**Background**

We build machines for stone workshops. Our customers cut kitchen tops, tiles and steps from granite and marble slabs in rented halls, often with one operator. They need a bridge saw: a diamond blade that crosses the slab on a travelling bridge, with a table beneath. A regional dealer will take 60 a year and service them with ordinary tools and catalogue spares.

**Goals**

- Cut slabs of 3200 x 2000 mm lengthwise and crosswise without lifting them again.
- Take blades of 300 to 600 mm with a 60 mm bore. Cut 160 mm deep with the largest, and cut through a 30 mm slab with the smallest.
- Carry 3100 kg level. Slabs arrive standing: take up to 800 kg at 75 degrees or steeper and lay it flat under power.
- Feed the cut at any speed up to 5.5 m/min, and move between cuts at 7 m/min or more.
- Repeat strip widths within 0.5 mm.
- Stop the blade within 10 s.

**Constraints**

- Floor space 6.3 x 6.0 m, clear height 3.4 m, on a plain concrete floor without pits or masonry.
- Mass up to 5.5 t.
- Supply: 400 V three-phase, 24 kW; water at 3 bar, of which the blade needs 40 l/min.
- Stone slurry and spray all day. Electrical equipment to EN 60204-1.
- Build cost about 38,000 euros at 60 a year.
- Our shop has lathes, presses, a paint line, milling and boring machines, saws, a surface grinder, welding bays, sheet cutting and folding. Suppliers near us cast iron and aluminium, forge, mould and form plastics, cut gears, heat-treat, and wire cabinets.

**Design reasoning**

## What the stone asks of the machine

A 3200 x 2000 slab 180 thick weighs about 3100 kg, which is the level load. The 24 kW supply sets the saw motor. At 18.5 kW and 90% efficiency it draws 20.6 kW, and the feed motor and controls add about 1.7 kW. The next size, 22 kW, would use up the supply alone.

At 1460 rpm the rim of a 300 blade runs at 22.9 m/s, so the cutting force is 18,500 / 22.9 = 810 N. I design for 1 kN.

The hardest demand is the smallest blade. It reaches 150 below its axis and must go 10 into the boards under a 30 slab, so the head may hang at most 110 below the axis.

## Main choices

| Question | Chosen | Rejected | Why |
|---|---|---|---|
| Cuts in two directions | Table turns 90° | Swivelling head | The table must bring its hinged edge to the open front for loading anyway |
| Saw motor | On top of the slide, five belts down | Direct on the spindle | The motor is 356 across: a 600 blade would cut 300 - 178 - 10 = 112 deep |
| Bridge section | Closed tube 360 x 300 x 12 | Open section of the same plate | About 500 times softer in twist, and the head hangs in front |
| Bridge making | Welded tube | Iron casting | 60 a year would have to pay for a 4.4 m pattern |
| Guides | Bought profile rails | Planed V-ways | We have no planer, and the dealer can buy spares |
| Supports | Steel leg frames | Walls | No masonry allowed |

## Keeping the bridge straight

Each rail stands on six pairs of M16 studs, so it is levelled on site and needs no planing along 4.8 m.

The head weighs about 670 kg (estimate). At mid-span the beam sags 6570 x 4750³ / (48 x 210,000 x 2.16 x 10⁸) = 0.32 mm. With the head at one end, one truck carries about 0.84 x 670 + 615 = 1180 kg. Even if its front guide block took all of that, it would see 11.6 kN against a rating of 38.7 kN.

## Forces on the three axes

| Axis | Drive | Gives | Needs |
|---|---|---|---|
| Bridge | 1.1 kW, 100:1, 60-tooth pinions | 180 N m / 0.09 m = 2000 N; 8.0 m/min | 1900 kg x 0.5 m/s² = 950 N |
| Feed | 1.1 kW, 60:1, 28-tooth pinion | 135 / 0.042 = 3200 N, held to 3000; 6.2 m/min, and 7.4 at 60 Hz on the return | 1000 N cutting + 335 N acceleration |
| Lift | 0.75 kW, 10:1, Tr40 x 7 | about 12 kN | 440 kg = 4.3 kN |

A cross shaft joins the bridge's two pinions. Clamp couplings let the fitter phase them with the bridge square. An encoder at the far end from the motor reads the position.

## A head that passes over the slab

Headstock, belt chin and guard back end in one flat 100 under the axis. With a 300 blade 10 into the boards, 40 mm remains above them. With a 600 blade it is 190. The rubber splash flap hangs 121 below the axis and trails over the stone.

Two angular-contact bearings carry the spindle's front and one ball bearing its rear. A lip seal and a V-ring keep slurry out. The blade nut is left-handed, and two holes in the shaft's end take a pin spanner.

## A table that turns, locks and stands up

A slewing ring carries the turning frame. One cylinder turns it against set bolts, and a tapered pin locks both positions. The frame's cross beams are loaded hard when level: (30.4 + 5.3) kN / 4 x 478 mm / 63,800 mm³ = 67 MPa. Tilting adds the cylinders' sideways thrust, so they are S355.

Deck and slab need (800 + 540) x 9.81 x 0.8 m = 10.5 kN m to start tilting. Two 80 mm cylinders at 120 bar give 120.6 kN x 0.201 m = 24 kN m. Their stroke ends the tilt at 85°. Beyond about 70° the slab's weight passes over the hinge and pulls the cylinders out. A load-holding valve on the piston side alone wouldn't hold that pull, so each cylinder has one on both ports.

Five swing-up rests carry the slab's lower edge.

## Pieces and how 60 a year are made

| Family | Material | Process | What it asks |
|---|---|---|---|
| Frames, trucks, carriage | S235 | Laser, saw, weld | Flat plates and stock tubes; vents in closed tubes |
| Hinge ears, turn plate | S355 | Laser, weld | Ring seats ground after welding |
| Feed and lift ways | S235 flats | Saw, weld, grind | Only 0.5 grinding stock, so no shoulder |
| Spindle | 42CrMo4 | Turn, mill, harden, grind | Steps falling toward both ends |
| Bearing housings, pulleys | Cast iron; aluminium for the feed pedestal | Turn | Mainly round shapes |
| Racks, pinions, pins | C45 | Mill or hob, turn | Plain bars |
| Covers, cabinet | Sheet steel | Laser, punch, bend | Mostly 2 mm sheet |
| Shroud cap | ABS | Thermoforming | 3° draft and rounded edges; one cheap tool |
| Deck boards | Pine | Saw, drill | Worn by the blade, unscrewed from below |

Motors, worm reducers, guides, slewing ring, hydraulics, couplings and switchgear are bought.

## Water, cables and slurry

One drag chain outside the right frame feeds the bridge, and a second behind the beam feeds the head. Water runs in a 19 mm bore hose to two 8 mm nozzles. At 40 l/min the jets need only 0.2 bar, which leaves the rest for hose, strainer and valve.

Bellows cover the feed guides. Walls and roll-up bands shut in the travel guides and racks. That these and the spindle's seals withstand slurry all day isn't shown yet; it takes a long run under spray, then a look inside.

Both emergency stops go straight to a safety relay. The table moves only with the bridge parked, the head up and the spindle off.

## Building and servicing

The table base is levelled and anchored first, then ring, turning frame and deck. Leg frames and rails follow. The bridge is lowered on to its saddles and squared, and its couplings are clamped. The head, built on a bench, goes on next, then spindle, motor, belts and guards, and last the cabinet and cables.

A hand oiler serves the head's eight blocks, feed rack and lift screw. The travel guides are greased with a cover band unclamped.

## Check against the brief

| Target | Verdict |
|---|---|
| 3200 x 2000, both directions | Met: bridge travel 3200, feed 3240; a lengthwise cut starts with the blade lowered into the slab's end |
| 160 deep, 600 blade | Met: 190 between boards and head |
| 30 slab, 300 blade | Met: 10 to spare |
| 3100 kg level | To be tested; cross beams at 67 MPa by calculation |
| 800 kg at 75° | Angle met: 85°; holding the load beyond 70° to be tested |
| 5.5 and 7 m/min | Met: 6.2 while cutting. Between cuts the bridge does 8.0. At 50 Hz the head's return along the bridge would miss the 7 with 6.2, so its inverter is set to run the motor at 60 Hz on the return: 6.2 x 60 / 50 = 7.4, with a sixth less force, which a head that isn't cutting can spare |
| Strips within 0.5 mm | Not shown: the cross shaft's lag at standstill has to be worked out (see below), then strips cut and measured |
| Blade stop in 10 s | To be tested; direct-current brake |
| 6.3 x 6.0 m, 3.4 m high | Met: about 5.7 x 5.3 m over the bridge's travel; 3.07 m with the head up. Leg frames and table base are anchored to the flat floor, without pits or masonry |
| 5.5 t | Met: 5.0 t |
| 24 kW | Met: about 22.3 kW while cutting, and still under 24 with the hydraulic pump idling |
| 40 l/min at 3 bar | To be tested |
| EN 60204-1 | To be tested |
| 38,000 euros | Not costed; served by welded stock sections, bought guides and drives, and the formed cap |

Trade-offs I accept, all but the first and the last two:

- The lower limit is a dog set by hand for each blade. Left at the 300 setting, a 600 blade would go 160 below the board tops and into the steel frame. It can burst there, so before release the lower limit must be tied to the blade that is actually fitted, and tried with a 300 and a 600. That need is missed. Still to be worked out are how the saw senses the blade's diameter amid slurry and spray, and how the limit follows it on a lift without an encoder. The model still has the hand-set dog.
- Feed and lift have no encoder.
- The ways have no shoulder, so their rails are set parallel by dial gauge.
- At the rated 2000 N, shared equally by the two pinions, the cross shaft winds up 0.0147 rad, a lag of 1.3 mm at the far pinion. The strips allow only 0.5, so this stays open: how much lag the guides' drag leaves once the bridge stands must be calculated before release, and the shaft made thicker if it is too much.
- One spindle speed gives 46 m/s with a 600 blade, which is fast for hard granite. Either the blade makers confirm that speed, or the saw motor must get an inverter, which the model doesn't have.

design.py (build123d, millimetres) builds the pieces and their assembly, and ends with product, the parts list, where each made piece names the folder of its shop programs. Its other words: bodies: what moves as one, the first standing still; joins: how the copies of a body hold; joints: a tree, each at 0 in the pose drawn; stops: copies that meet at the end of a range; loops: pins that close a linkage; couples: gears, screws, belts and cables; cables: drawn only; order: each copy with the way it comes from, and how far; show: about six seconds of the product at work; stands: false if it is held, hung or bolted down; mounted: what a wall, door or bench holds; slings: cloth or cord fast to two bodies; carries: the load of its use; yearly: how many are made in a year; spec: the ratings, loads, sizes and flows of such a product; drives: what moves each axis; tools: tool points with their payload. Part 1 of 8:

FILE: design.py
"""Bridge saw for stone slabs: two leg frames with rails, a travelling bridge, a belt-driven cutting head and a turning, tilting table."""
import math

from build123d import *


COARSE = {3: 0.5, 4: 0.7, 5: 0.8, 6: 1, 8: 1.25, 10: 1.5, 12: 1.75, 14: 2, 16: 2, 20: 2.5}  # thread pitches
CLEAR = {3: 3.4, 4: 4.5, 5: 5.5, 6: 6.6, 8: 9, 10: 11, 12: 13.5, 16: 17.5, 20: 22}  # clearance holes
SHAFT_TIGHT, BORE_TIGHT, BORE_EASY, SLIP = 0.015, 0.015, 0.02, 0.03  # bearing seats k5, M7 and H7; hubs that slide on
VENT = 6  # in every section that welding closes
WELD_NUT_HOLE = 7  # takes the pilot of a weld nut DIN 929 M5
FOAM, GASKET = 3, 2  # foam gaskets, free and squeezed


def grid(xs, ys):
    return [(x, y) for x in xs for y in ys]


def both(a):
    return (-a, a)


def row(count, pitch, middle=0):
    return [middle + (k - (count - 1) / 2) * pitch for k in range(count)]


def circle(d, count, start=0, middle=(0, 0)):
    turns = [math.radians(start + 360 * k / count) for k in range(count)]
    return [(middle[0] + d / 2 * math.cos(t), middle[1] + d / 2 * math.sin(t)) for t in turns]


def shifted(points, x, y):
    return [(p[0] + x, p[1] + y, *p[2:]) for p in points]


# Leg frames. Sections are (width, height, wall). The H sections are welded from flats
SPAN, FRAME_L, FRAME_H, END_T = 4800, 4800, 1300, 10
INNER_L = FRAME_L - 2 * END_T
LEG_PITCH, H_W, H_FLANGE, H_WEB, TOP_H = 2260, 200, 10, 8, 220
FOOT_W, FOOT_L, FOOT_T = 380, 260, 15
LEG_L = FRAME_H - TOP_H - FOOT_T
ANCHORS = grid(both(150), both(103))
GUSSET_W, GUSSET_H, GUSSET_T, GUSSET_Y = 80, 350, 10, 65
TIE, TIE_Z = (120, 60, 3), 755
STUD_Y = (-2260, -1330, -400, 400, 1330, 2260)
STUDS, STUD_L = grid(both(58), STUD_Y), 120
SUPPLY_TRAY, SUPPLY_TRAY_L, SUPPLY_TRAY_Y = (130, 70, 3), 2000, -620  # carries the travel drag chain
SUPPLY_LINKS, SUPPLY_BEND, SUPPLY_END_Y = (19, 10), [22.5 * (k + 0.5) for k in range(8)], -270  # its lying and its free run, its bend and its end on the bridge
INLET_BOX, INLET_Z, INLET_SCREWS = (140, 200, 80), 930, [(0, -85), (0, 85)]
INLET_GLANDS, INLET_SMALL_GLAND, INLET_EARTH = grid(both(42), both(55)), (-50, 0), (55, 114)

GUIDE_W, GUIDE_H, GUIDE_WAIST, GUIDE_PITCH, GUIDE_SINK = 28, 26, 20.5, 80, 12
BLOCK_L, BLOCK_BODY, BLOCK_W, BLOCK_H, BLOCK_GAP = 97.4, 70, 60, 45, 6
BLOCK_HOLES = grid(both(20), both(20))
Y_GUIDE_L, X_GUIDE_L, Z_GUIDE_L = 3920, 4080, 800
# The feed and lift rails lie on ways: bright flats that are wedged level, stitch-welded, and ground as a pair. Their blocks lie on pads, milled as a set after welding
GRIND_STOCK, PAD_STOCK = 0.5, 2.5
WAY_W, WAY_T, WAY_OVER, BLOCK_PAD, OIL_PORT_Z = 40, 12 - GRIND_STOCK, 20, (80, 64, 8 - PAD_STOCK), 35


def guide_holes(length):
    return row(length // GUIDE_PITCH, GUIDE_PITCH)


# Racks and pinions
MODULE, PRESSURE, BACKLASH, RACK_W = 3, 20, 0.2, 30
TOOTH = math.pi * MODULE
Y_RACK_TEETH, X_RACK_TEETH, Y_TEETH, X_TEETH = 461, 361, 60, 28

# Side rails; u runs outward from a rail's middle
RAIL_W, RAIL_Z, RAIL_FLAT, RAIL_WEB = 170, 1345, 15, (60, 150, 5)
DECK_Z = RAIL_Z + 2 * RAIL_FLAT + RAIL_WEB[1]
RIB, RIB_Y = (50, 70, 4), row(9, 500)
RAIL_WALL, COVER_W, COVER_T = (6, 70), 166, 0.5  # two walls and a cover band shut the guide and the rack in
COVER_CASE, COVER_CASE_SCREWS = (172, 70, 70), grid(both(60), [35])  # the bands roll up on spring rollers inside the trucks
ROLLER_AT, ROLLER_D, ROLL_D, CASE_WALL, CASE_BACK = (39, 35), 24, 44, 2, 8
RAIL_TOP = DECK_Z + RAIL_WALL[1]
CLAMP_H, CLAMP_T = 40, 3
CLAMP_SCREWS = [(u, -CLAMP_H / 2) for u in both(55)]
Y_GUIDE_U, Y_GUIDE_Y, Y_RACK_U = -25, 400, 60
Y_RACK_BOLTS = [-2130, *row(8, 500), 2130]
BUFFER_D, BUFFER_L, BUFFER_DROP = 25, 20, 13
Y_STOP, Y_STOP_Y = (50, 30, 68), Y_GUIDE_Y - Y_GUIDE_L / 2 - 10  # a post ahead of each guide carries its front buffer
BUTTON_BOX, BUTTON_BOX_L, BUTTON_BOX_Z = (160, 140, 3), 75, 1422
BOX_BUTTONS = [(-50, 36), (0, 24), (50, 36), (-50, -34), (50, -34)]
BOX_SCREWS = [(0, 54), (0, -54)]
BOX_STOP_Y, BOX_GLAND = -37, (-15, -42)  # an emergency stop and the cable's gland in its outer side

# Bridge trucks, their heights from the cross shaft's axis
SHAFT_Z = DECK_Z + RACK_W - MODULE + MODULE * Y_TEETH / 2
SHAFT_Y = -7 * TOOTH  # it runs inside the beam
TRUCK_X, TRUCK_FRONT, TRUCK_REAR, TRUCK_LOW, TRUCK_TOP = 2200, -600, 250, -42, 143
INNER_T, CHEEK_T, CHEEK_LOW, WALL_T = 25, 15, -72, 10
CHEEK_X = SPAN / 2 + RAIL_W / 2 + 3
OUTER_X = CHEEK_X + CHEEK_T
SADDLE, SADDLE_L, SADDLE_Y, SHIM_T = (150, 150, 20), 120, (-420, 105), 2  # the truck's top rests on the saddles; shims of 0 to 4 take up the span
SADDLE_Z = SHAFT_Z + TRUCK_TOP - WALL_T - SADDLE[0]
SADDLE_SPACER = (110, BLOCK_W, SADDLE_Z - DECK_Z - BLOCK_H)  # ground to the height that gives the pinion its backlash
SADDLE_BOLTS, SADDLE_SINK = grid(both(30), (50, 105)), 5
SHAFT_TUBE, SHAFT_L, STUB_X, STUB_PLUG, STUB_COLLAR = (50, 5), 4730, 2420, (40, 40), 10
COUPLING, COUPLING_HUB = (110, 95), 32  # its clamp hubs are tightened with the bridge square and both pinions on the same flank
HAND_HOLE, TRUCK_LID, TRUCK_LID_SCREWS = (100, 100), (124, 150), grid([0], both(63))  # over each coupling
SUPPLY_HANGER, SUPPLY_HANGER_TOP = (80, 8), 1680
PINION_BORE, FEED_PINION_BORE, DOWEL_D = 36, 32, 10
STUB_D, STUB_SEAT_L, STUB_END_D, DRIVE_STUB_L, ENCODER_STUB_L = 35, 105, 28, 235, 175
Y_PINION_HUB, Y_PINION_L, PINION_KEY, DRIVE_KEY = 15, 63, (STUB_COLLAR + 4, 50), (DRIVE_STUB_L - 90, 70)  # keys: from, length
HUB_D, HUB_PILOT, HUB_PILOT_L, HUB_FLANGE, HUB_BOSS, HUB_L = 250, 200, 10, 14, 196, 32
HUB_SCREWS = circle(226, 6)
UNIT_SCREW_Z, ENCODER_L, ENCODER_SCREW_Z = 46, 46, 52
UNIT_W, UNIT_FLANGE, UNIT_L, UNIT_HOLE, UNIT_HOLES = 143, 16, 54, 16, grid(both(55.5), both(55.5))  # flange bearing unit UCF210
Y_SWITCH_Y, Y_BRACKET_Z, FLAG = (-560, 120), 1578, (100, 80, 10)
SPLASH_Y, SPLASH_LOW, SPLASH_LIP, SPLASH_SCREWS = (-700, -380), -347, 60, grid((-560, -440), (-25, 100))
TRUCK_PLUG = (-545, 14)  # an inspection hole; on the left the splash plate covers it
HOOD_Y, HOOD_LUG, HOOD_LUG_Z = (-505, 165), (40, 40, 5), 100
HOOD = [(-2470, TRUCK_TOP), (-2430, 226), (-2480, 266), (-2588, 266), (-2715, -30), (-2975, -42), (-2995, -110)]
SHEET, SHEET_R = 2, 3  # covers and their inside bend radius

BEAM, BEAM_Y, BEAM_TOP = (360, 300, 12), -130, 1835
BEAM_Z, FLANGE_T = BEAM_TOP - BEAM[1] / 2, 25
BEAM_L = 2 * (TRUCK_X - FLANGE_T)
FACE_BAR, FACE_WALL = 40, 5
BEAM_REAR, FACE_Y = BEAM_Y + BEAM[0] / 2, BEAM_Y - BEAM[0] / 2 - FACE_BAR
TOP_BAR_H, MIDDLE_BAR_H, LOW_BAR_H, TRACK_Z = 40, 70, 90, 1705
FLANGE_BOLTS = [(-330, 6), (-330, 125), (70, -80), (70, 6), (70, 125)]
FLANGE_DOWELS = [(70, 65), (70, 170)]
TRACK, TRACK_L, TRACK_SCREWS, TRACK_SINK = (8, 30), 4300, row(8, 600), 11.3
TRACK_STRIP, TRACK_MOUTH, TRACK_PLAY = (4, 16), 20, 0.4  # the track stands off on a strip, so that the stop blocks hook behind it
STOP_L, STOP_H, STOP_WAIST, STOP_EAR, STOP_T, STOP_X = 165, 80, 56, 28, 20, (-765, 770)
X_GUIDE_Y, X_BUFFER = (-275, 15), (2040, -60, 40)
BELLOWS_Y, BELLOWS_H, PLEATS, PLEAT_W = (-362, 92), 135, 33, 55
CHAIN_Y, CHAIN_W, CHAIN_H, CHAIN_PITCH, CHAIN_WALL = 235, 100, 50, 62.5, 5  # the chain passes 12 behind the feed motor
TRAY, TRAY_L, TRAY_Z, TRAY_ARM, TRAY_ARMS = (120, 70, 3), 4300, 1735, (60, 60, 6), row(4, 1300)
CHAIN_FIXED_X, CHAIN_FIXED_LINKS, CHAIN_END, CHAIN_SCREWS = 250, 25, 0, grid([0], both(25))
CHAIN_SLOPES = [0, 6, 10, 12, 13, 14, 15, 15, 16, 16, 17, 17, 18, 18, 19, 19, 20, 21, 22, 36, 66, 98, 130, 162]  # degrees, link by link from the carriage

# Worm reducers: centre distance, half the case, width, axis to motor face, bore, screws from the axis
TRAVEL_BOX, FEED_BOX, LIFT_BOX = (75, 86, 120, 120, 28, 60), (63, 72, 112, 105, 25, 50), (50, 60, 92, 85, 25, 42)
TRAVEL_RATIO, FEED_RATIO, LIFT_RATIO = 100, 60, 10
# IEC B14 motors: flange, bolt circle, thread, spigot, shaft, shaft length, body, length, axis to top of the terminal box
IEC90, IEC80, BRAKE_L = (140, 115, 8, 95, 24, 50, 174, 258, 134), (120, 100, 6, 80, 19, 40, 156, 240, 125), 55
INPUT_FLANGE = 10
KEYS = {19: (6, 6, 3.5), 24: (8, 7, 4), 25: (8, 7, 4), 28: (8, 7, 4), 32: (10, 8, 5), 36: (10, 8, 5), 48: (14, 9, 5.5), 60: (18, 11, 7), 70: (20, 12, 7.5)}  # DIN 6885: width, height, depth in the shaft
B6206, B3207, B6212, B7215, B30206 = (30, 62, 16), (35, 72, 27), (60, 110, 22), (75, 130, 25), (30, 62, 17.25)

# Carriage, from one guide block's height under its base, at the head's middle
CAR_RISE = WAY_T + BLOCK_PAD[2]
CAR_Z = BEAM_TOP + CAR_RISE
HEAD_X, X_RANGE = -230, (-1390, 1850)
CAR_W, CAR_REAR, CAR_FRONT, CAR_PLATE, CAR_LOW, CAR_APRON = 730, 70, -398, 25, -315, (226, -365)
CAR_FACE, CAR_DECK, CAR_HALF = CAR_FRONT - CAR_PLATE, BLOCK_H + CAR_PLATE, CAR_W / 2 - WALL_T
X_BLOCKS = grid(both(215), X_GUIDE_Y)
Z_BLOCKS = grid(both(150), (-305, -25))
APRON_RIB, APRON_RIB_X, APRON_RIB_TOP, CAR_WEB, CAR_WEB_X = (20, 90, 30), 206, 110, (20, 55), 165  # two ribs on the apron, two webs on the base behind them
LID_SCREWS = grid(both(CAR_W / 2 - WALL_T / 2), (-370, 30))
FEED_AT, FEED_Z = (-280, -190), 217
FEED_COLLAR, X_PINION_Z, X_PINION_W, FEED_BEARING_Z = (40, 4), 7 - CAR_RISE, 26, 50
FEED_PINION_KEY, FEED_KEY = (X_PINION_Z + 5, 32), (FEED_Z + 12, 70)
PEDESTAL_PILOT, PEDESTAL_FOOT, PEDESTAL_NECK, PEDESTAL_TOP, PEDESTAL_FLANGE = 94, 136, 86, 166, 14
PEDESTAL_SCREWS = circle(116, 4)
X_RACK_Y = FEED_AT[1] + MODULE * X_TEETH / 2 - MODULE + RACK_W
X_RACK_X = HEAD_X + FEED_AT[0] + 23 * TOOTH
X_RACK_BOLTS, X_RACK_BOLT_IN = row(11, 330), 11
SIDE_BOX, SIDE_BOX_D, SIDE_BOX_R, SIDE_BOX_T = (-CAR_W / 2, -228, -400, 115), 77, 20, 5
OILER_AT, OILER_SCREWS, OIL_LINE_Z = (-312, -10), [(0, 0), (0, -45)], -205
OIL_BLOCK, OIL_BLOCK_Y, OIL_BLOCK_SCREWS, OIL_HOLE = (30, 160, 22), -190, grid([0], both(68)), 8  # the distributor
OIL_INLET, OIL_WEB_Y, OIL_DROPS = (-300, 95), -330, [*grid(both(130), X_GUIDE_Y), (-130, -150)]  # the holes for its lines
FILTER_AT = (-305, CAR_FACE - 35)
X_SWITCHES, X_SWITCH_TIP = [(x, TRACK_Z - CAR_Z) for x in both(300)], FACE_Y - STOP_T - 5
SWITCH_D, SWITCH_L, SWITCH_GAP, SWITCH_REACH, BRACKET_T = 18, 80, 5, 60, 8
Z_SWITCH_X, SWITCH_TRIP = 315, 4  # a switch trips with an edge this far short of its axis
POST, POST_X, POST_TOP, CHAIN_ARM_T = (50, 50, 3), 10, 470, 8
JUNCTION_BOX, JUNCTION_AT, JUNCTION_SCREWS = (120, 100, 60), (120, -30), [(-48, 0), (48, 0)]

# Lift screw Tr40 x 7 and its thrust bearings
Z_RANGE, SCREW_Y, SCREW_D, SCREW_LEAD, SCREW_END, SCREW_COLLAR = (-300, 80), -525, 40, 7, -488, (52, 8)  # the nut lands on the collar 6 past the limit
THRUST_D, THRUST_PILOT, THRUST_LOW, THRUST_UP, THRUST_TOP = 140, 80, 62, 110, 175
THRUST_SCREWS, THRUST_SEAL = circle(110, 4), 12  # the seal's seat lies under the lower bearing
NIPPLE_D, NIPPLE_PITCH, NIPPLE_L = 8, 1, 6  # grease nipples DIN 71412
NUT_FLANGE, NUT_BODY, NUT_SCREWS = (95, 16), (63, 64), grid(both(34), both(20))

# Slide, from the spindle's height under the head's middle
SPINDLE_Z = 1190
SLIDE_BACK, COLUMN, COLUMN_LOW, COLUMN_TOP = CAR_FACE - BLOCK_PAD[2] - BLOCK_H, (80, 120, 10), 40, 1255
COLUMN_BACK = SLIDE_BACK - WAY_T
SLIDE_FRONT, SLIDE_W = COLUMN_BACK - COLUMN[1], 2 * Z_BLOCKS[-1][0] + COLUMN[0]
Z_GUIDE_Z, SHELF_Z, SLIDE_PLATE, SLIDE_SKIN, HEADSTOCK_H, HEADSTOCK_R = 605, 560, 20, 8, 380, 112
BELLY_DROP, BELLY_FLAT = 100, 80  # headstock, chin and guard back end in one flat under the spindle, which passes over the slab
NOSE_Y = SLIDE_FRONT - SLIDE_PLATE
MOTOR_PLATE_REAR, MOTOR_PLATE_NOTCH = -270, (200, -460)  # the notch clears the lift motor
SHROUD_BACK, SHROUD_KNEE, SHROUD_FRONT, SHROUD_FACET, BOSS_L = -440, -690, -795, 186, 30
SHROUD_W = SLIDE_W + 2 * BOSS_L + 2 * SHEET
SHROUD_LOW, SHROUD_SEAM, SHROUD_L = 28, 430, 1250  # in two lengths and a cap to suit the brake
SHROUD_TOP, CAP_T, CAP_R, CAP_LAP, CAP_DRAFT, CAP_PLAY = 1795, 3.3, 25, 25, 3, 0.65
BOSS_Y, BOSS_Z = -540, (150, 330, 520, 880, 1230)
ROD_X, ROD_Y, ROD_D, ROD_EYE, ROD_POSTS, ROD_OVER = 255, CAR_FACE - SWITCH_REACH, 16, 30, (BOSS_Z[1], BOSS_Z[4]), 20
DOG_D, DOG_L, DOG_Z = 36, 30, (365, 868)
Z_SWITCH_Z = [SPINDLE_Z - CAR_Z + z + end + s * (DOG_L / 2 + SWITCH_TRIP) for z, end, s in zip(DOG_Z, Z_RANGE[::-1], (1, -1))]  # each dog trips its switch at an end of the stroke

# Main motor IEC 180M and its belt drive
MOTOR_H, MOTOR_D, MOTOR_L, MOTOR_BOX, MOTOR_SHAFT, MOTOR_SHAFT_L, MOTOR_FOOT = 180, 356, 590, 260, 48, 110, 22
MOTOR_FEET = grid(both(279 / 2), (121, 121 + 241))
MOTOR_Y, BELT_CENTRES, JACK_L = -680, 1492, 130  # the studs let the motor down 20 to fit the belts and up 38 to tension them
PULLEY_D, GROOVES, GROOVE_PITCH, GROOVE_W, GROOVE_DEPTH, GROOVE_ANGLE, PULLEY_W, PULLEY_HUB = 185.6, 5, 15, 12.7, 14, 38, 80, (110, 20)  # SPA, datum 180
BELT_H = 10

# Spindle, measured forward from the headstock's face
QUILL_D, QUILL_L, QUILL_FLANGE, QUILL_BORE = 160, 195, (210, 20), 104
QUILL_FLAT = BELLY_DROP - SHEET - 3  # the flange is milled flat underneath, clear of the chin
QUILL_SCREWS, FRONT_CAP_SCREWS, REAR_CAP_SCREWS = circle(188, 6), circle(148, 6, 30), circle(136, 4, 45)
CAP_SPIGOT, CAP_NIP = 4.5, 0.5  # the front cap bears on the outer rings, and stays clear of the housing
LOCK_NUT_AT = QUILL_FLANGE[1] + CAP_NIP - CAP_SPIGOT
FRONT_SEAT = LOCK_NUT_AT - 2 * B7215[2]
REAR_SEAT, REAR_SHOULDER, SPINDLE_BODY, LOCK_NUT_D, LOCK_NUT_L, NIPPLE_AT = -168, 72, 86, 98, 14, -48
LOCK_THREAD_END = LOCK_NUT_AT + LOCK_NUT_L
SEAL, SEAL_IN, V_RING, FRONT_CAP_D, FRONT_CAP_L, REAR_CAP_T = (72, 95, 10), 11, (84, 10), 168, 24, 10
PULLEY_AT, PULLEY_SEAT = NOSE_Y - MOTOR_Y, 70
FLANGE_AT = PULLEY_AT + PULLEY_HUB[1] + PULLEY_W + 1  # the inner flange has a shoulder of its own, clear of the pulley
ARBOR_D, BLADE_AT, ARBOR_THREAD, ARBOR_PITCH, ARBOR_END = 60, 225, 52, 4, 277
BLADE_Y = NOSE_Y - BLADE_AT
BLADE_D, BLADE_CORE, BLADE_KERF, SEGMENTS = 300, 2.4, 3.2, 21  # the guard takes blades to 600
BLADE_FLANGE, BLADE_FLANGE_T, FLANGE_HUB, BLADE_NUT = 165, 22, 80, (80, 26)
PULLEY_KEY, ARBOR_KEY, SPANNER_HOLES = (PULLEY_AT + 12, 80), (FLANGE_AT + 10, 45), grid(both(15), [0])

# Blade guard, from the spindle's axis
GUARD = [(-410, 15), (-410, 105), (-137, 430), (140, 430), (320, 278), (320, 90)]
GUARD_SKIRT = [(115, 25), (-125, 25)]
GUARD_D, GUARD_BACK_T, GUARD_RIDGE = 100, 5, (100, 124, 20)
GUARD_SCREWS = grid(both(50), (160, 340))
GUARD_LUG = (25, 40)
GUARD_LUGS = [(-80, GUARD[2][1], 0), (80, GUARD[2][1], 0), (GUARD[0][0], 60, -90), (GUARD[-1][0], 220, 90)]
HUB_COVER, HUB_SLOT = (120, 160, 10), (68, 55, 10)
CHIN_R, CHIN_L, CHIN_TOP = HEADSTOCK_R - SHEET, NOSE_Y - SHROUD_FRONT - 1, SHROUD_LOW - SHEET - 1  # the chin and two floor plates shut the belt case; it drains at the headstock
FLAP, FLAP_SCREWS = (90, 165, 4), (-55, -85)
MANIFOLD, MANIFOLD_Z, NOZZLE_Y = (30, 70, 40), 112, both(16)

# Cabinet, from the middle of its floor
CABINET, CABINET_AT, CABINET_R, CABINET_LIP = (240, 910, 680), (2410, 85, 1922), 6, 28
LOUVRE, LOUVRES = (90, 14, 6), row(6, 27, 485)
DOOR_POST, DOOR_LAP, DOOR_OVER, DOOR_GASKET = (30, 12), 15, 30, (866, 654, 10, 8)  # the door laps over roof and floor and shuts on a gasket all round
DOOR_Z, DOOR_SCREW_Y, DOOR_HINGE = row(3, 280, CABINET[2] / 2), 444, (28, 60, 4)  # three screws at the front edge, three hinges at the rear
COVER_SCREWS = grid([-DOOR_SCREW_Y], DOOR_Z)
HINGE_SCREWS = grid([20], both(18))
DOOR_HINGE_SCREWS = [p for z in DOOR_Z for p in shifted(HINGE_SCREWS, CABINET[1] / 2, z)]
FAN_CUTOUT, FAN_DEPTH, FAN_AT, OUTLET_AT = 125, 38, (-250, 130), (-80, 560)
SEAT, SEAT_AT, SEAT_POST, SEAT_POST_Y = (240, 720, 10), (-60, -100), (120, 80, 4), (-250, 190)
CABINET_SCREWS = grid((-70, 35), (-400, 200))
CHASSIS, CHASSIS_X, CHASSIS_SCREWS = (840, 600, 5), -100, grid(both(400), (60, 620))
CHASSIS_EARTH, COVER_EARTH, EARTH_WASHER, EARTH_STACK = (400, 165), (390, 300), 0.7, 1.7  # a toothed washer under each ring terminal
DIN_L, LONG_DIN_L, DIN_Z, DIN_SCREW_IN = 600, 760, (560, 335, 120), 15
DIN_Y = 80
DUCT, DUCT_Z = (760, 30, 60), (450, 220)
BOARD, BOARD_AT, BOARD_HOLES, BOARD_LIFT = (134, 150, 2.4), (-315, 555), grid(both(61), both(69)), 10
RELAYS, RELAY_PITCH, TERMINAL_IN = 8, 13, 8
# Switchgear: width, height, depth
BREAKER, SMALL_BREAKER, CONTACTOR, STARTER, INVERTER = (80, 130, 90), (36, 85, 72), (55, 115, 130), (45, 90, 78), (80, 150, 140)
PLC, SAFETY, SUPPLY, TERMINALS, SIGNAL_TERMINALS = (200, 90, 80), (22.5, 100, 115), (63, 125, 113), (320, 55, 48), (312, 50, 40)
OVERLOAD, DC_BRAKE = (55, 90, 115), (90, 110, 130)
FLOOR_GLANDS, FRONT_GLAND, GLAND_D, SMALL_GLAND_D = grid((-50, 0, 50), (320, 390)), (-55, 76), 32, 16

# Control panel, from the middle of its face; u runs toward the viewer
PANEL, PANEL_AT, PANEL_FRAME_T = (570, 380, 120), (2330, -890, 1880), 5
PANEL_FACE, PANEL_WINDOW, PANEL_FOOT = (535, 325), (500, 290), (100, 540, 6)
PANEL_SCREWS = grid(both(259), both(154))
SCREEN, SCREEN_AT = (230, 160), (128, 62)
WHITE_BUTTONS = [(-192, -42), (-114, -42), (-192, -112), (-114, -112), (34, -112), (-53, 45)]
BLACK_BUTTONS = [(-39, -42), (-39, -112)]
KNOBS, SELECTORS, RED_BUTTON, STOP_BUTTON = [(-192, 40), (-122, 53)], [(98, -48), (214, -48)], (117, -112), (214, -112)
BUTTON_HOLE, BUTTON_D, PANEL_GLANDS = 22.5, 22, [(200, -100), (-60, -130)]
ARM, ARM_L, ARM_X, ARM_SCREWS = (60, 60, 8), 640, 2390, both(180)
LASER_Y, LASER_SUPPLY_Y, LAMP_Y = BLADE_Y, -1035, -1170
LASER, LASER_SUPPLY, LAMP, ARM_UNIT_SCREWS = (140, 58, 60), (100, 58, 60), (130, 54, 60), [(-40, 0), (40, 0)]
LASER_BALL, LASER_SUNK, LASER_BARREL, LASER_DIP = 32, 4, (18, 30), 32  # the laser looks down, so that its fan ends at the table's edges; its ball is turned to lay the line on the kerf

# Table, from the floor under its middle
TABLE_Y, TABLE_W, TABLE_L, TABLE_H = -270, 2000, 3200, 750
Y_RANGE = tuple(TABLE_Y + y - BLADE_Y for y in both(TABLE_L / 2))  # the blade goes from one end of the table to the other
BOARDS, BOARD_W, BOARD_T = 12, 260, 80
BOARD_Y = row(BOARDS, (TABLE_L - BOARD_W) / (BOARDS - 1))
DECK_EDGE, DECK_CROSS, STRINGER, CLEAT = (60, 140, 5), (100, 140, 5), (60, 80, 4), (60, 60, 5)
DECK_TOP = TABLE_H - BOARD_T
DECK_LOW, DECK_IN = DECK_TOP - DECK_EDGE[1], TABLE_W / 2 - DECK_EDGE[0]
CROSS_Y, LIFT_BEAM_X = 700, 600
MIDDLE_BAY, END_BAY = 2 * CROSS_Y - DECK_CROSS[0], TABLE_L / 2 - DECK_EDGE[0] - CROSS_Y - DECK_CROSS[0] / 2
BOARD_SCREW_X = DECK_IN - 35
BOARD_SCREW_OFF = 50  # toward the table's middle, clear of the cross members
TILE, TILE_AT = (470, 1140, 20), (110, 385)
BASE_X, BASE_L, BASE_LOW, BASE_SIDE, BASE_BEAM, BASE_END_Y, BASE_INNER_X = 688, 1660, 115, (80, 160, 5), (100, 160, 5), 770, 340
BASE_TOP = BASE_LOW + BASE_BEAM[1]
BASE_FOOT, BASE_FLANGE_LOW, SOLE = (170, 280, 15), 100, (170, 140, FOOT_T)
SOLE_ANCHOR, SOLE_JACK = 90, (55, 100)  # the base is levelled on four jack screws, then grouted and anchored
BASE_BOLTS = grid(both(62), (120, 185))
RING_PLATE = 25 - GRIND_STOCK  # both seats of the slewing ring are ground flat after welding
BASE_PLATE_T, BASE_PLATE_D, BASE_PLATE_HOLE = RING_PLATE, 830, 560
RING_D, RING_RACE, RING_BORE, RING_H, RING_STEP = 810, 695, 580, 70, 10
RING_OUTER_BOLTS, RING_INNER_BOLTS, RING_SINK = circle(760, 12, 15), circle(630, 12, 15), 18
RING_Z = BASE_TOP + BASE_PLATE_T
TURN_PLATE_D, TURN_PLATE_T, TURN_PLATE_HOLE = 880, RING_PLATE, 240
RING_ACCESS, RING_ACCESS_D = circle(760, 4, 45), 30  # over the quarter turn, a driver reaches each outer screw through one of these
TURN_Z = RING_Z + RING_H + TURN_PLATE_T
TURN_ARM, TURN_ARM_X, TURN_CROSS, TURN_CROSS_X, PAD_X = (100, 120, 6), (-800, 700), (100, 100, 6), 380, -740
TURN_RANGE, TILT_RANGE = (-90, 0), (0, 85)
CRANK_R, CRANK_D, TURN_RAM_Z, TURN_ANCHOR_Y = 225, 60, 215, 680
CRANK_XY = CRANK_R * math.cos(math.radians(45))
HINGE, RAM_FOOT, RAM_HEAD, RAM_Y = (800, 470), (-280, 440), (475, 605), 540
PIN_D, PIN_PLAY, EAR_T, EAR_R, BUSH_D, BUSH_TIGHT, BUSH_FLANGE = 35, 0.1, 20, 45, 45, 0.08, (56, 2.5)
HINGE_PLAY = (0.5, 5)  # each side of the bushes: one hinge locates the deck, the other floats on its pin
# Cylinders: bore, rod, tube, closed length, pin, eye, eye width, stroke. The tilt pistons reach their glands at 85 degrees, and so end the tilt
TILT_RAM, TURN_RAM, PISTON_L = (80, 45, 95, 761.3, PIN_D, 70, 40, 480), (40, 25, 50, 515, 25, 50, 30, 330), 30
TILT_STROKE, TURN_STROKE = TILT_RAM[7], TURN_RAM[7]
TURN_EAR_T = 15
LOCK_AT, LOCK_PIN, LOCK_STROKE, LOCK_BODY, LOCK_SCREWS = (470, -100), 25, 25, (70, 110), grid(both(26), both(26))
LOCK_LUG_W, TURN_STOP, TURN_STOP_R, TURN_STOP_GAP, TURN_STOP_DROP = 90, (50, 40, 88), 468, 15, 11
REST_Y, REST_Z, REST, REST_PAD, REST_SWING, PEG_D, PIVOT_D = row(5, 600), 600, (230, 70, 25), (180, 120, 25), 100, 16, 25
PIVOT_SEAT_D, PIVOT_PLAY = 40, 0.5  # the seat under the pivot's head is milled to size from the rest's back, and gives it its end play
PLUNGER_R, PLUNGER_D, PLUNGER_PIN, PLUNGER_STROKE = 45, 16, 8, 8  # an index plunger locks each rest up and down
REST_SOCKET, REST_SOCKET_L, REST_SOCKET_AT = (25, 25, 2), 80, 170  # takes a bar of 20, to fold a rest that the slab presses on
TURN_SWITCH_Z, TURN_SWITCH_IN, TURN_SWITCH_POST = 375, 30, (44, 16)
PACK_AT = (0, 1980)

MIDDLE_UP, MIDDLE_DOWN = (Align.CENTER, Align.CENTER, Align.MIN), (Align.CENTER, Align.CENTER, Align.MAX)
BACK, LEFT, UNDER = Plane((0, 0, 0), (-1, 0, 0), (0, 1, 0)), Plane((0, 0, 0), (0, -1, 0), (-1, 0, 0)), Plane((0, 0, 0), (1, 0, 0), (0, 0, -1))


# Sketches and features that many pieces share
def outline(points):
    """A face through corners (x, y), or (x, y, radius) where they are rounded."""
    path = []
    for k, p in enumerate(points):
        here, before, after = (Vector(*q[:2]) for q in (p, points[k - 1], points[(k + 1) % len(points)]))
        if len(p) == 2:
            path.append([here])
            continue
        a, b = (before - here).normalized(), (after - here).normalized()
        half = math.radians(a.get_angle(b)) / 2
        leg = p[2] / math.tan(half)
        path.append([here + a * leg, here + (a + b).normalized() * (p[2] / math.sin(half) - p[2]), here + b * leg])
    edges = []
    for corner, following in zip(path, path[1:] + path[:1]):
        if len(corner) == 3:
            edges.append(Edge.make_three_point_arc(*corner))
        edges.append(Edge.make_line(corner[-1], following[0]))
    face = Face(Wire(edges))
    return face if face.normal_at().Z > 0 else -face


def beside(points, t):
    """The line t to the left of a line through points."""
    ways = [(Vector(*b) - Vector(*a)).normalized() for a, b in zip(points, points[1:])]
    lefts = [Vector(-w.Y, w.X) for w in ways]
    moves = [(a + b) * (t / (1 + a.dot(b))) for a, b in zip(lefts[:1] + lefts, lefts + lefts[-1:])]
    return [(p[0] + m.X, p[1] + m.Y) for p, m in zip(points, moves)]


def bend_radii(points, left, right):
    """The points, each bend with its radius: one for bends to the left, one for bends to the right."""
    turns = [(b[0] - a[0]) * (c[1] - b[1]) - (b[1] - a[1]) * (c[0] - b[0]) for a, b, c in zip(points, points[1:], points[2:])]
    return [points[0], *((*p, left if turn > 0 else right) for p, turn in zip(points[1:], turns)), points[-1]]


def folded(points, t=SHEET, r=SHEET_R):
    """Section of a bent sheet that lies to the left of a line through points."""
    return outline(bend_radii(points, r + t, r) + bend_radii(beside(points, t), r, r + t)[::-1])


def hollow(w, h, wall):
    """Section of a rectangular tube."""
    with BuildSketch() as section:
        RectangleRounded(w, h, 1.5 * wall)
        RectangleRounded(w - 2 * wall, h - 2 * wall, 0.5 * wall, mode=Mode.SUBTRACT)
    return section.sketch


def angle(w, h, wall):
    """Section of an angle, its corner at the origin."""
    return outline([(0, 0), (w, 0), (w, wall), (wall, wall), (wall, h), (0, h)])


def channel(w, h, wall):
    """Section of a channel, the middle of its back at the origin."""
    return outline([(-w / 2, 0), (w / 2, 0), (w / 2, h), (w / 2 - wall, h), (w / 2 - wall, wall), (wall - w / 2, wall), (wall - w / 2, h), (-w / 2, h)])


def oblong(x0, x1, y0, y1):
    return outline([(x0, y0), (x1, y0), (x1, y1), (x0, y1)])


def cut_circles(points, d):
    with Locations(*points):
        Circle(d / 2, mode=Mode.SUBTRACT)


def drill(plane, points, d, depth):
    """Holes down from a plane."""
    with Locations(*[plane.location * Pos(*p) for p in points]):
        Cylinder(d / 2, depth, align=MIDDLE_DOWN, mode=Mode.SUBTRACT)


def tap(plane, points, d, depth, pitch=None):
    """Blind tapped holes, drilled two pitches deeper."""
    pitch = pitch or COARSE[d]
    drill(plane, points, d, depth)
    drill(plane, points, round(d - pitch + 0.01, 1), depth + 2 * pitch)


def turned(outside, inside=()):
    """Half the section of a turned piece, from (diameter, z) up its outside and up its bore."""
    bore = list(inside) or [(0, outside[0][1]), (0, outside[-1][1])]
    return Plane.XZ * outline([(d / 2, z) for d, z in list(outside) + bore[::-1]])


def steps(*lands, chamfer=1, bore=False):
    """A stepped profile from lands (diameter, from, to); the free corner of each land is chamfered."""
    way, points = -1 if bore else 1, []
    for k, (d, z0, z1) in enumerate(lands):
        free = [other is None or way * (d - other[0]) > 2 * chamfer + 0.5 for other in (lands[k - 1] if k else None, lands[k + 1] if k + 1 < len(lands) else None)]
        points += [(d - 2 * way * chamfer, z0), (d, z0 + chamfer)] if free[0] else [(d, z0)]
        points += [(d, z1 - chamfer), (d - 2 * way * chamfer, z1)] if free[1] else [(d, z1)]
    return points


def key_seat(d, z, length):
    """A round-ended keyway on the +x side of a shaft."""
    w, _, depth = KEYS[d]
    with BuildSketch(Plane.YZ.offset(d / 2 - depth)) as seat:
        with Locations((0, z + length / 2)):
            SlotOverall(length, w, rotation=90)
    extrude(seat.sketch, amount=depth + 1, mode=Mode.SUBTRACT)


def keyway_top(d):
    return d / 2 + KEYS[d][1] - KEYS[d][2] + 0.3


def keyway(d, z0, z1):
    """A keyway on the +x side of a bore."""
    extrude(Plane.XY.offset(z0) * oblong(0, keyway_top(d), *both(KEYS[d][0] / 2)), amount=z1 - z0, mode=Mode.SUBTRACT)


def grease_way(d, z):
    """A hole from the +x side of a round housing into its bore, tapped M8 x 1 for a grease nipple."""
    drill(Plane.YZ.offset(d / 2), [(0, z)], NIPPLE_D, NIPPLE_L + 4)
    drill(Plane.YZ.offset(d / 2), [(0, z)], NIPPLE_D - NIPPLE_PITCH, d / 2)


def gear(teeth):
    """Involute teeth, one of them on +x."""
    pitch, rad = MODULE * teeth / 2, math.radians(PRESSURE)
    base, root, tip = pitch * math.cos(rad), pitch - 1.25 * MODULE, pitch + MODULE
    start = max(base, root)

    def flank(r, k, side):
        roll = math.acos(min(base / r, 1))
        turn = 2 * math.pi * k / teeth + side * ((TOOTH / 2 - BACKLASH) / 2 / pitch + math.tan(rad) - rad - math.tan(roll) + roll)
        return Vector(r * math.cos(turn), r * math.sin(turn))

    edges = []
    for k in range(teeth):
        up, down = ([flank(r, k, side) for r in (start, pitch, tip)] for side in (-1, 1))
        edges += [Edge.make_three_point_arc(*up), Edge.make_line(up[2], down[2]), Edge.make_three_point_arc(*down[::-1])]
        gap = [down[0], *([flank(root, k, 1), flank(root, k + 1, -1)] if root < base else []), flank(start, k + 1, -1)]
        edges += [Edge.make_line(a, b) for a, b in zip(gap, gap[1:])]
    return Face(Wire(edges))


def rack(teeth):
    """Side view of a rack: its back on y = 0, a gap in its middle."""
    lean, root, points = math.tan(math.radians(PRESSURE)) * MODULE, RACK_W - 2.25 * MODULE, []
    for x in row(teeth, TOOTH):
        points += [(x - TOOTH / 4 - lean, RACK_W), (x - TOOTH / 4 + 1.25 * lean, root), (x + TOOTH / 4 - 1.25 * lean, root), (x + TOOTH / 4 + lean, RACK_W)]
    end = teeth * TOOTH / 2
    return outline([(-end, 0), (-end, RACK_W), *points, (end, RACK_W), (end, 0)])


def ear(foot, r):
    """A lug whose sides run from the two ends of its foot to a round of radius r about the origin."""
    touch = []
    for (x, y), side in zip(foot, (1, -1)):
        turn = math.atan2(y, x) + side * math.acos(r / math.hypot(x, y))
        touch.append(Vector(r * math.cos(turn), r * math.sin(turn)))
    a, b = Vector(*foot[0]), Vector(*foot[1])
    crown = -(a + b).normalized() * r
    face = Face(Wire([Edge.make_line(b, a), Edge.make_line(a, touch[0]), Edge.make_three_point_arc(touch[0], crown, touch[1]), Edge.make_line(touch[1], b)]))
    return face if face.normal_at().Z > 0 else -face


# ---- Leg frames
def make_foot_plate():
    with BuildPart() as plate:
        with BuildSketch():
            RectangleRounded(FOOT_W, FOOT_L, 5)
            cut_circles(ANCHORS, CLEAR[20])
        extrude(amount=FOOT_T)
    return plate.part


def make_leg_flange():
    with BuildPart() as flange:
        Box(H_FLANGE, H_W, LEG_L, align=MIDDLE_UP)
    return flange.part


def make_leg_web():
    with BuildPart() as web:
        Box(H_W - 2 * H_FLANGE, H_WEB, LEG_L, align=MIDDLE_UP)
    return web.part


def make_leg_gusset():
    with BuildPart() as gusset:
        extrude(Plane.XZ * outline([(0, 0), (GUSSET_W, 0), (GUSSET_W, 12), (10, GUSSET_H), (0, GUSSET_H)]), amount=GUSSET_T / 2, both=True)
    return gusset.part


def make_tie():
    with BuildPart() as tie:
        extrude(Plane.XZ * hollow(*TIE), amount=(LEG_PITCH - H_WEB) / 2, both=True)
        drill(UNDER.offset(TIE[1] / 2), [(0, 0)], VENT, TIE[2])
    return tie.part


def make_top_beam_lower_flange():
    with BuildPart() as flange:
        Box(H_W, INNER_L, H_FLANGE, align=MIDDLE_UP)
    return flange.part


def make_top_beam_upper_flange():
    with BuildPart() as flange:
        Box(H_W, INNER_L, H_FLANGE, align=MIDDLE_DOWN)
        drill(Plane.XY, STUDS, 16, H_FLANGE)  # M16, for the levelling studs
    return flange.part


def make_top_beam_web():
    with BuildPart() as web:
        Box(H_WEB, INNER_L, TOP_H - 2 * H_FLANGE)
    return web.part


def make_top_beam_stiffener():
    half, snipe = TOP_H / 2 - H_FLANGE, 12
    with BuildPart() as stiffener:
        corners = [(H_WEB / 2 + snipe, -half), (H_W / 2, -half), (H_W / 2, half), (H_WEB / 2 + snipe, half), (H_WEB / 2, half - snipe), (H_WEB / 2, snipe - half)]
        extrude(Plane.XZ * outline(corners), amount=GUSSET_T / 2, both=True)
    return stiffener.part


def make_top_beam_end():
    with BuildPart() as plate:
        with BuildSketch(Plane.XZ):
            RectangleRounded(H_W, TOP_H, 2)
        extrude(amount=END_T)
    return plate.part


SUPPLY_FIXED_Y = SUPPLY_END_Y + (SUPPLY_LINKS[0] - SUPPLY_LINKS[1]) * CHAIN_PITCH
SUPPLY_X, SUPPLY_LOW = (SPAN + H_W + SUPPLY_TRAY[0]) / 2, FRAME_H - TOP_H + SUPPLY_TRAY[2] + CHAIN_H / 2
SUPPLY_HIGH = SUPPLY_LOW + round(CHAIN_PITCH * sum(math.sin(math.radians(slope)) for slope in SUPPLY_BEND))


def make_supply_tray():
    with BuildPart() as tray:
        extrude(Plane.YZ * channel(*SUPPLY_TRAY), amount=SUPPLY_TRAY_L / 2, both=True)
        drill(Plane.XY.offset(SUPPLY_TRAY[2]), shifted(CHAIN_SCREWS, SUPPLY_FIXED_Y - SUPPLY_TRAY_Y, 0), CLEAR[6], SUPPLY_TRAY[2])
    return tray.part


def make_inlet_plate():
    with BuildPart() as plate:
        with BuildSketch(Plane.YZ):
            RectangleRounded(INLET_BOX[0] + 20, INLET_BOX[1] + 50, 5)
            cut_circles([*INLET_SCREWS, INLET_EARTH], 6)  # M6
        extrude(amount=WALL_T)
    return plate.part


# ---- Side rails
def make_rail_flange():
    with BuildPart() as flange:
        Box(RAIL_W, INNER_L, RAIL_FLAT, align=MIDDLE_UP)
        drill(Plane.XY.offset(RAIL_FLAT), STUDS, CLEAR[16], RAIL_FLAT)
    return flange.part


def make_rail_web():
    with BuildPart() as web:
        extrude(Plane.XZ * hollow(*RAIL_WEB), amount=INNER_L / 2, both=True)
        drill(Plane.YZ.offset(RAIL_WEB[0] / 2), [(120, 0)], VENT, RAIL_WEB[2])
    return web.part


def make_rail_rib():
    with BuildPart() as rib:
        extrude(hollow(*RIB), amount=RAIL_WEB[1] / 2, both=True)
        drill(LEFT.offset(RIB[0] / 2), [(0, 0)], VENT, RIB[2])
    return rib.part


def make_rail_deck():
    """As it lies on the right rail; on the left it lies the other way up."""
    with BuildPart() as deck:  # a bright-drawn flat, levelled by the studs instead of planed
        Box(RAIL_W, INNER_L, RAIL_FLAT, align=MIDDLE_DOWN)
        drill(Plane.XY, [(Y_GUIDE_U, Y_GUIDE_Y + y) for y in guide_holes(Y_GUIDE_L)], 8, RAIL_FLAT)  # M8, profile rail 30
        drill(Plane.XY, grid([Y_RACK_U], Y_RACK_BOLTS), CLEAR[8], RAIL_FLAT)
    return deck.part


def make_rail_end():
    with BuildPart() as plate:
        with BuildSketch(Plane.XZ):
            add(oblong(*both(RAIL_W / 2), RAIL_Z - RAIL_TOP, 0))
            cut_circles(CLAMP_SCREWS, 8)  # M8
            cut_circles(grid(both(Y_GUIDE_U), [-BUFFER_DROP]), 6)  # M6, for the rear buffer of either rail
        extrude(amount=END_T)
    return plate.part


def make_travel_stop():
    with BuildPart() as post:
        Box(*Y_STOP, align=(Align.CENTER, Align.MAX, Align.MIN))
        drill(BACK, [(0, RAIL_WALL[1] - BUFFER_DROP)], 6, Y_STOP[1])  # M6
    return post.part


def make_rail_wall():
    with BuildPart() as wall:
        Box(RAIL_WALL[0], INNER_L, RAIL_WALL[1], align=MIDDLE_UP)
    return wall.part


COVER_RISE = SHAFT_Z + TRUCK_LOW + ROLLER_AT[1] - RAIL_TOP
COVER_L = [FRAME_L / 2 - abs(y) + WALL_T + ROLLER_AT[0] + ROLL_D / 2 for y in (TRUCK_FRONT, TRUCK_REAR)]


def make_rail_cover(length):
    """The band of a roll-up cover, from the flap that is clamped on the rail's end to the coil on its roller."""
    with BuildPart() as band:
        side = [(0, 0), (length, 0), (length, COVER_RISE), (length - COVER_T, COVER_RISE), (length - COVER_T, COVER_T), (-COVER_T, COVER_T), (-COVER_T, -CLAMP_H), (0, -CLAMP_H)]
        with BuildSketch(Plane.YZ):
            add(outline(side))
            with Locations((length - ROLL_D / 2, COVER_RISE)):
                Circle(ROLL_D / 2)
                Circle(ROLLER_D / 2, mode=Mode.SUBTRACT)
        extrude(amount=COVER_W / 2, both=True)
        drill(Plane.XZ.offset(COVER_T), CLAMP_SCREWS, CLEAR[8], COVER_T)
    return band.part


def make_cover_case():
    w, depth, h = COVER_CASE
    with BuildPart() as case:
        extrude(Plane.YZ * outline([(0, 0), (depth, 0), (depth, h, 30), (0, h)]), amount=w / 2, both=True)
        with BuildSketch(Plane.YZ):
            add(outline([(CASE_BACK, 0), (depth - CASE_WALL, 0), (depth - CASE_WALL, h - CASE_WALL, 30 - CASE_WALL), (CASE_BACK, h - CASE_WALL)]))
            cut_circles([ROLLER_AT], ROLLER_D)
        extrude(amount=w / 2 - CASE_WALL, both=True, mode=Mode.SUBTRACT)
        drill(Plane.XZ, COVER_CASE_SCREWS, 6, CASE_BACK)
    return case.part

def make_cover_clamp():
    with BuildPart() as strip:
        with BuildSketch(Plane.XZ):
            add(oblong(*both(RAIL_W / 2), -CLAMP_H, 0))
            cut_circles(CLAMP_SCREWS, CLEAR[8])
        extrude(amount=CLAMP_T)
    return strip.part


def make_travel_rack():
    with BuildPart() as bar:
        extrude(Plane.YZ * rack(Y_RACK_TEETH), amount=RACK_W / 2, both=True)
        tap(UNDER, grid([0], Y_RACK_BOLTS), 8, 13)
    return bar.part


def make_limit_flag():
    with BuildPart() as flag:
        Box(*FLAG, align=(Align.MIN, Align.CENTER, Align.MAX))
    return flag.part


def make_button_box():
    with BuildPart() as box:
        extrude(Plane.XZ * hollow(*BUTTON_BOX), amount=BUTTON_BOX_L - GASKET)  # the face seats on the pillars
        drill(Plane.YZ.offset(BUTTON_BOX[0] / 2), [(BOX_STOP_Y, 0)], BUTTON_HOLE, BUTTON_BOX[2])
        drill(Plane.YZ.offset(BUTTON_BOX[0] / 2), [BOX_GLAND], SMALL_GLAND_D + 0.5, BUTTON_BOX[2])
    return box.part


def make_button_box_pillar():
    with BuildPart() as pillar:
        Cylinder(7, BUTTON_BOX_L, align=MIDDLE_UP)
        tap(Plane.XY.offset(BUTTON_BOX_L), [(0, 0)], 5, 12)
    return pillar.part


def make_button_box_face():
    with BuildPart() as face:
        with BuildSketch(Plane.XZ):
            RectangleRounded(*BUTTON_BOX[:2], 1.5 * BUTTON_BOX[2])
            cut_circles(BOX_BUTTONS, BUTTON_HOLE)
            cut_circles(BOX_SCREWS, CLEAR[5])
        extrude(amount=SHEET)
    return face.part


# ---- Trucks and cross shaft
def make_saddle():
    under = SADDLE[2]
    with BuildPart() as saddle:  # one leg lies on a guide block's spacer, the other stands inside the truck's cheek
        extrude(Plane.ZX * angle(*SADDLE), amount=SADDLE_L / 2, both=True)
        over_block = shifted(BLOCK_HOLES, CHEEK_X - SHIM_T - SPAN / 2 - Y_GUIDE_U, 0)
        drill(Plane.XY.offset(under), over_block, CLEAR[8], under)
        drill(Plane.XY.offset(under), over_block, 14, SADDLE_SINK)
        drill(Plane.YZ.offset(SADDLE[2]), SADDLE_BOLTS, 12, SADDLE[2])  # M12
    return saddle.part


def make_saddle_spacer():
    with BuildPart() as spacer:  # its ends meet the buffers
        Box(*SADDLE_SPACER, align=MIDDLE_UP)
        drill(Plane.XY.offset(SADDLE_SPACER[2]), BLOCK_HOLES, CLEAR[8], SADDLE_SPACER[2])
    return spacer.part


def make_cheek_shim():
    with BuildPart() as shim:
        with BuildSketch(Plane.YZ):
            add(oblong(*both(SADDLE_L / 2), SADDLE[2], SADDLE[0] - SADDLE[2]))
            cut_circles(SADDLE_BOLTS, CLEAR[12])
        extrude(amount=-SHIM_T)
    return shim.part


def make_truck_inner_plate():
    low, top, (front, rear) = BEAM_TOP - BEAM[1] - SHAFT_Z - 5, BEAM_TOP + BELLOWS_H - SHAFT_Z, (FACE_Y - 20, BEAM_REAR + 50)
    with BuildPart() as plate:
        with BuildSketch(Plane.YZ):
            add(outline([(TRUCK_FRONT, TRUCK_LOW), (front - 60, TRUCK_LOW), (front, low), (rear, low), (rear + 60, TRUCK_LOW), (TRUCK_REAR, TRUCK_LOW), (TRUCK_REAR, TRUCK_TOP),
                         (rear + 25, TRUCK_TOP), (rear, top), (front, top), (front, TRUCK_TOP + 95), (front - 170, TRUCK_TOP), (TRUCK_FRONT, TRUCK_TOP)]))
            cut_circles([(SHAFT_Y, 0)], SHAFT_TUBE[0] + 6)
            cut_circles(FLANGE_BOLTS, 16)  # M16
            cut_circles(shifted(UNIT_HOLES, SHAFT_Y, 0), 14)  # M14, flange bearing unit UCF210
            cut_circles(FLANGE_DOWELS, DOWEL_D - 0.02)
            cut_circles(SPLASH_SCREWS, 8)  # M8
            cut_circles([TRUCK_PLUG], 20)  # M20
        extrude(amount=INNER_T / 2, both=True)
    return plate.part


def make_truck_cheek():
    belly = shifted([(-170, CHEEK_LOW), (-90, -135), (90, -135), (170, CHEEK_LOW)], SHAFT_Y, 0)
    with BuildPart() as plate:
        with BuildSketch(Plane.YZ):
            add(outline([(TRUCK_FRONT, CHEEK_LOW), *belly, (TRUCK_REAR, CHEEK_LOW), (TRUCK_REAR, TRUCK_TOP - WALL_T), (TRUCK_FRONT, TRUCK_TOP - WALL_T)]))
            cut_circles([(SHAFT_Y, 0)], HUB_PILOT)  # the pinion goes in through it
            cut_circles(shifted([p[::-1] for p in HUB_SCREWS], SHAFT_Y, 0), 8)  # M8
            cut_circles([p for y in SADDLE_Y for p in shifted(SADDLE_BOLTS, y, SADDLE_Z - SHAFT_Z)], CLEAR[12])
            cut_circles([(HOOD_Y[0] - 25, HOOD_LUG_Z), (HOOD_Y[1] + 25, HOOD_LUG_Z)], 8)  # M8
        extrude(amount=CHEEK_T / 2, both=True)
    return plate.part


END_WALL_X, TRUCK_TOP_X = (TRUCK_X + INNER_T + CHEEK_X) / 2, (TRUCK_X + INNER_T + OUTER_X) / 2


def make_truck_end_wall():
    with BuildPart() as plate:
        with BuildSketch(Plane.XZ):
            add(oblong(*both(CHEEK_X - END_WALL_X), TRUCK_LOW, TRUCK_TOP - WALL_T))
            cut_circles(shifted(COVER_CASE_SCREWS, SPAN / 2 - END_WALL_X, TRUCK_LOW), CLEAR[6])
        extrude(amount=WALL_T / 2, both=True)
    return plate.part


def make_truck_top():
    with BuildPart() as plate:
        with BuildSketch():
            add(oblong(*both(OUTER_X - TRUCK_TOP_X), TRUCK_FRONT, TRUCK_REAR))
            with Locations((0, SHAFT_Y)):
                RectangleRounded(*HAND_HOLE, 15, mode=Mode.SUBTRACT)
            cut_circles(shifted(TRUCK_LID_SCREWS, 0, SHAFT_Y), 5)  # M5
        extrude(amount=WALL_T)
    return plate.part


def make_truck_lid():
    with BuildPart() as lid:
        with BuildSketch():
            RectangleRounded(*TRUCK_LID, 10)
            cut_circles(TRUCK_LID_SCREWS, CLEAR[5])
        extrude(amount=SHEET)
    return lid.part


def make_supply_hanger():
    with BuildPart() as flat:
        Box(*SUPPLY_HANGER, SUPPLY_HANGER_TOP - SUPPLY_HIGH + CHAIN_H / 2, align=MIDDLE_UP)
    return flat.part


def make_supply_shelf():
    with BuildPart() as plate:
        with BuildSketch():
            add(oblong(*both(SUPPLY_HANGER[0] / 2), -CHAIN_W / 2 - 5, SUPPLY_X - OUTER_X))
            cut_circles(CHAIN_SCREWS, CLEAR[6])
        extrude(amount=-CHAIN_ARM_T)
    return plate.part


def make_cross_shaft():
    with BuildPart() as tube:  # cold-drawn precision tube, h9
        Cylinder(SHAFT_TUBE[0] / 2, SHAFT_L)
        Cylinder(SHAFT_TUBE[0] / 2 - SHAFT_TUBE[1], SHAFT_L, mode=Mode.SUBTRACT)
    return tube.part


def stub_profile(length):
    seat_end = STUB_COLLAR + STUB_SEAT_L
    return steps((STUB_PLUG[0] - SLIP, -STUB_PLUG[1], 0), (48, 0, STUB_COLLAR), (PINION_BORE - SLIP, STUB_COLLAR, STUB_COLLAR + Y_PINION_L - 1),
                 (STUB_D + SHAFT_TIGHT, STUB_COLLAR + Y_PINION_L - 1, seat_end), (STUB_END_D - SLIP, seat_end, length))


def make_drive_stub():
    with BuildPart() as stub:
        revolve(turned(stub_profile(DRIVE_STUB_L)), Axis.Z)
        key_seat(PINION_BORE, *PINION_KEY)
        key_seat(STUB_END_D, *DRIVE_KEY)
    return stub.part


def make_encoder_stub():
    with BuildPart() as stub:
        revolve(turned(stub_profile(ENCODER_STUB_L)), Axis.Z)
        key_seat(PINION_BORE, *PINION_KEY)
    return stub.part


def make_travel_pinion():
    rim = Y_PINION_HUB + RACK_W
    with BuildPart() as pinion:
        revolve(turned(steps((70, 0, rim), (STUB_D + 14, rim, Y_PINION_L)), steps((PINION_BORE, 0, Y_PINION_L), bore=True)), Axis.Z)
        with BuildSketch(Plane.XY.offset(Y_PINION_HUB)):
            add(gear(Y_TEETH))
            Circle(30, mode=Mode.SUBTRACT)
        extrude(amount=RACK_W)
        keyway(PINION_BORE, 0, Y_PINION_L)
    return pinion.part


def make_shaft_hub():
    with BuildPart() as hub:
        outside = steps((HUB_PILOT - 0.6, -HUB_PILOT_L, 0), (HUB_D, 0, HUB_FLANGE), (HUB_BOSS, HUB_FLANGE, HUB_L))
        revolve(turned(outside, steps((B3207[1] - BORE_TIGHT, -HUB_PILOT_L, B3207[2] - HUB_PILOT_L), (63, B3207[2] - HUB_PILOT_L, HUB_L), bore=True)), Axis.Z)
        drill(Plane.XY.offset(HUB_FLANGE), HUB_SCREWS, CLEAR[8], HUB_FLANGE)
        tap(Plane.XY.offset(HUB_L), reducer_screws(TRAVEL_BOX), 8, 22)
    return hub.part
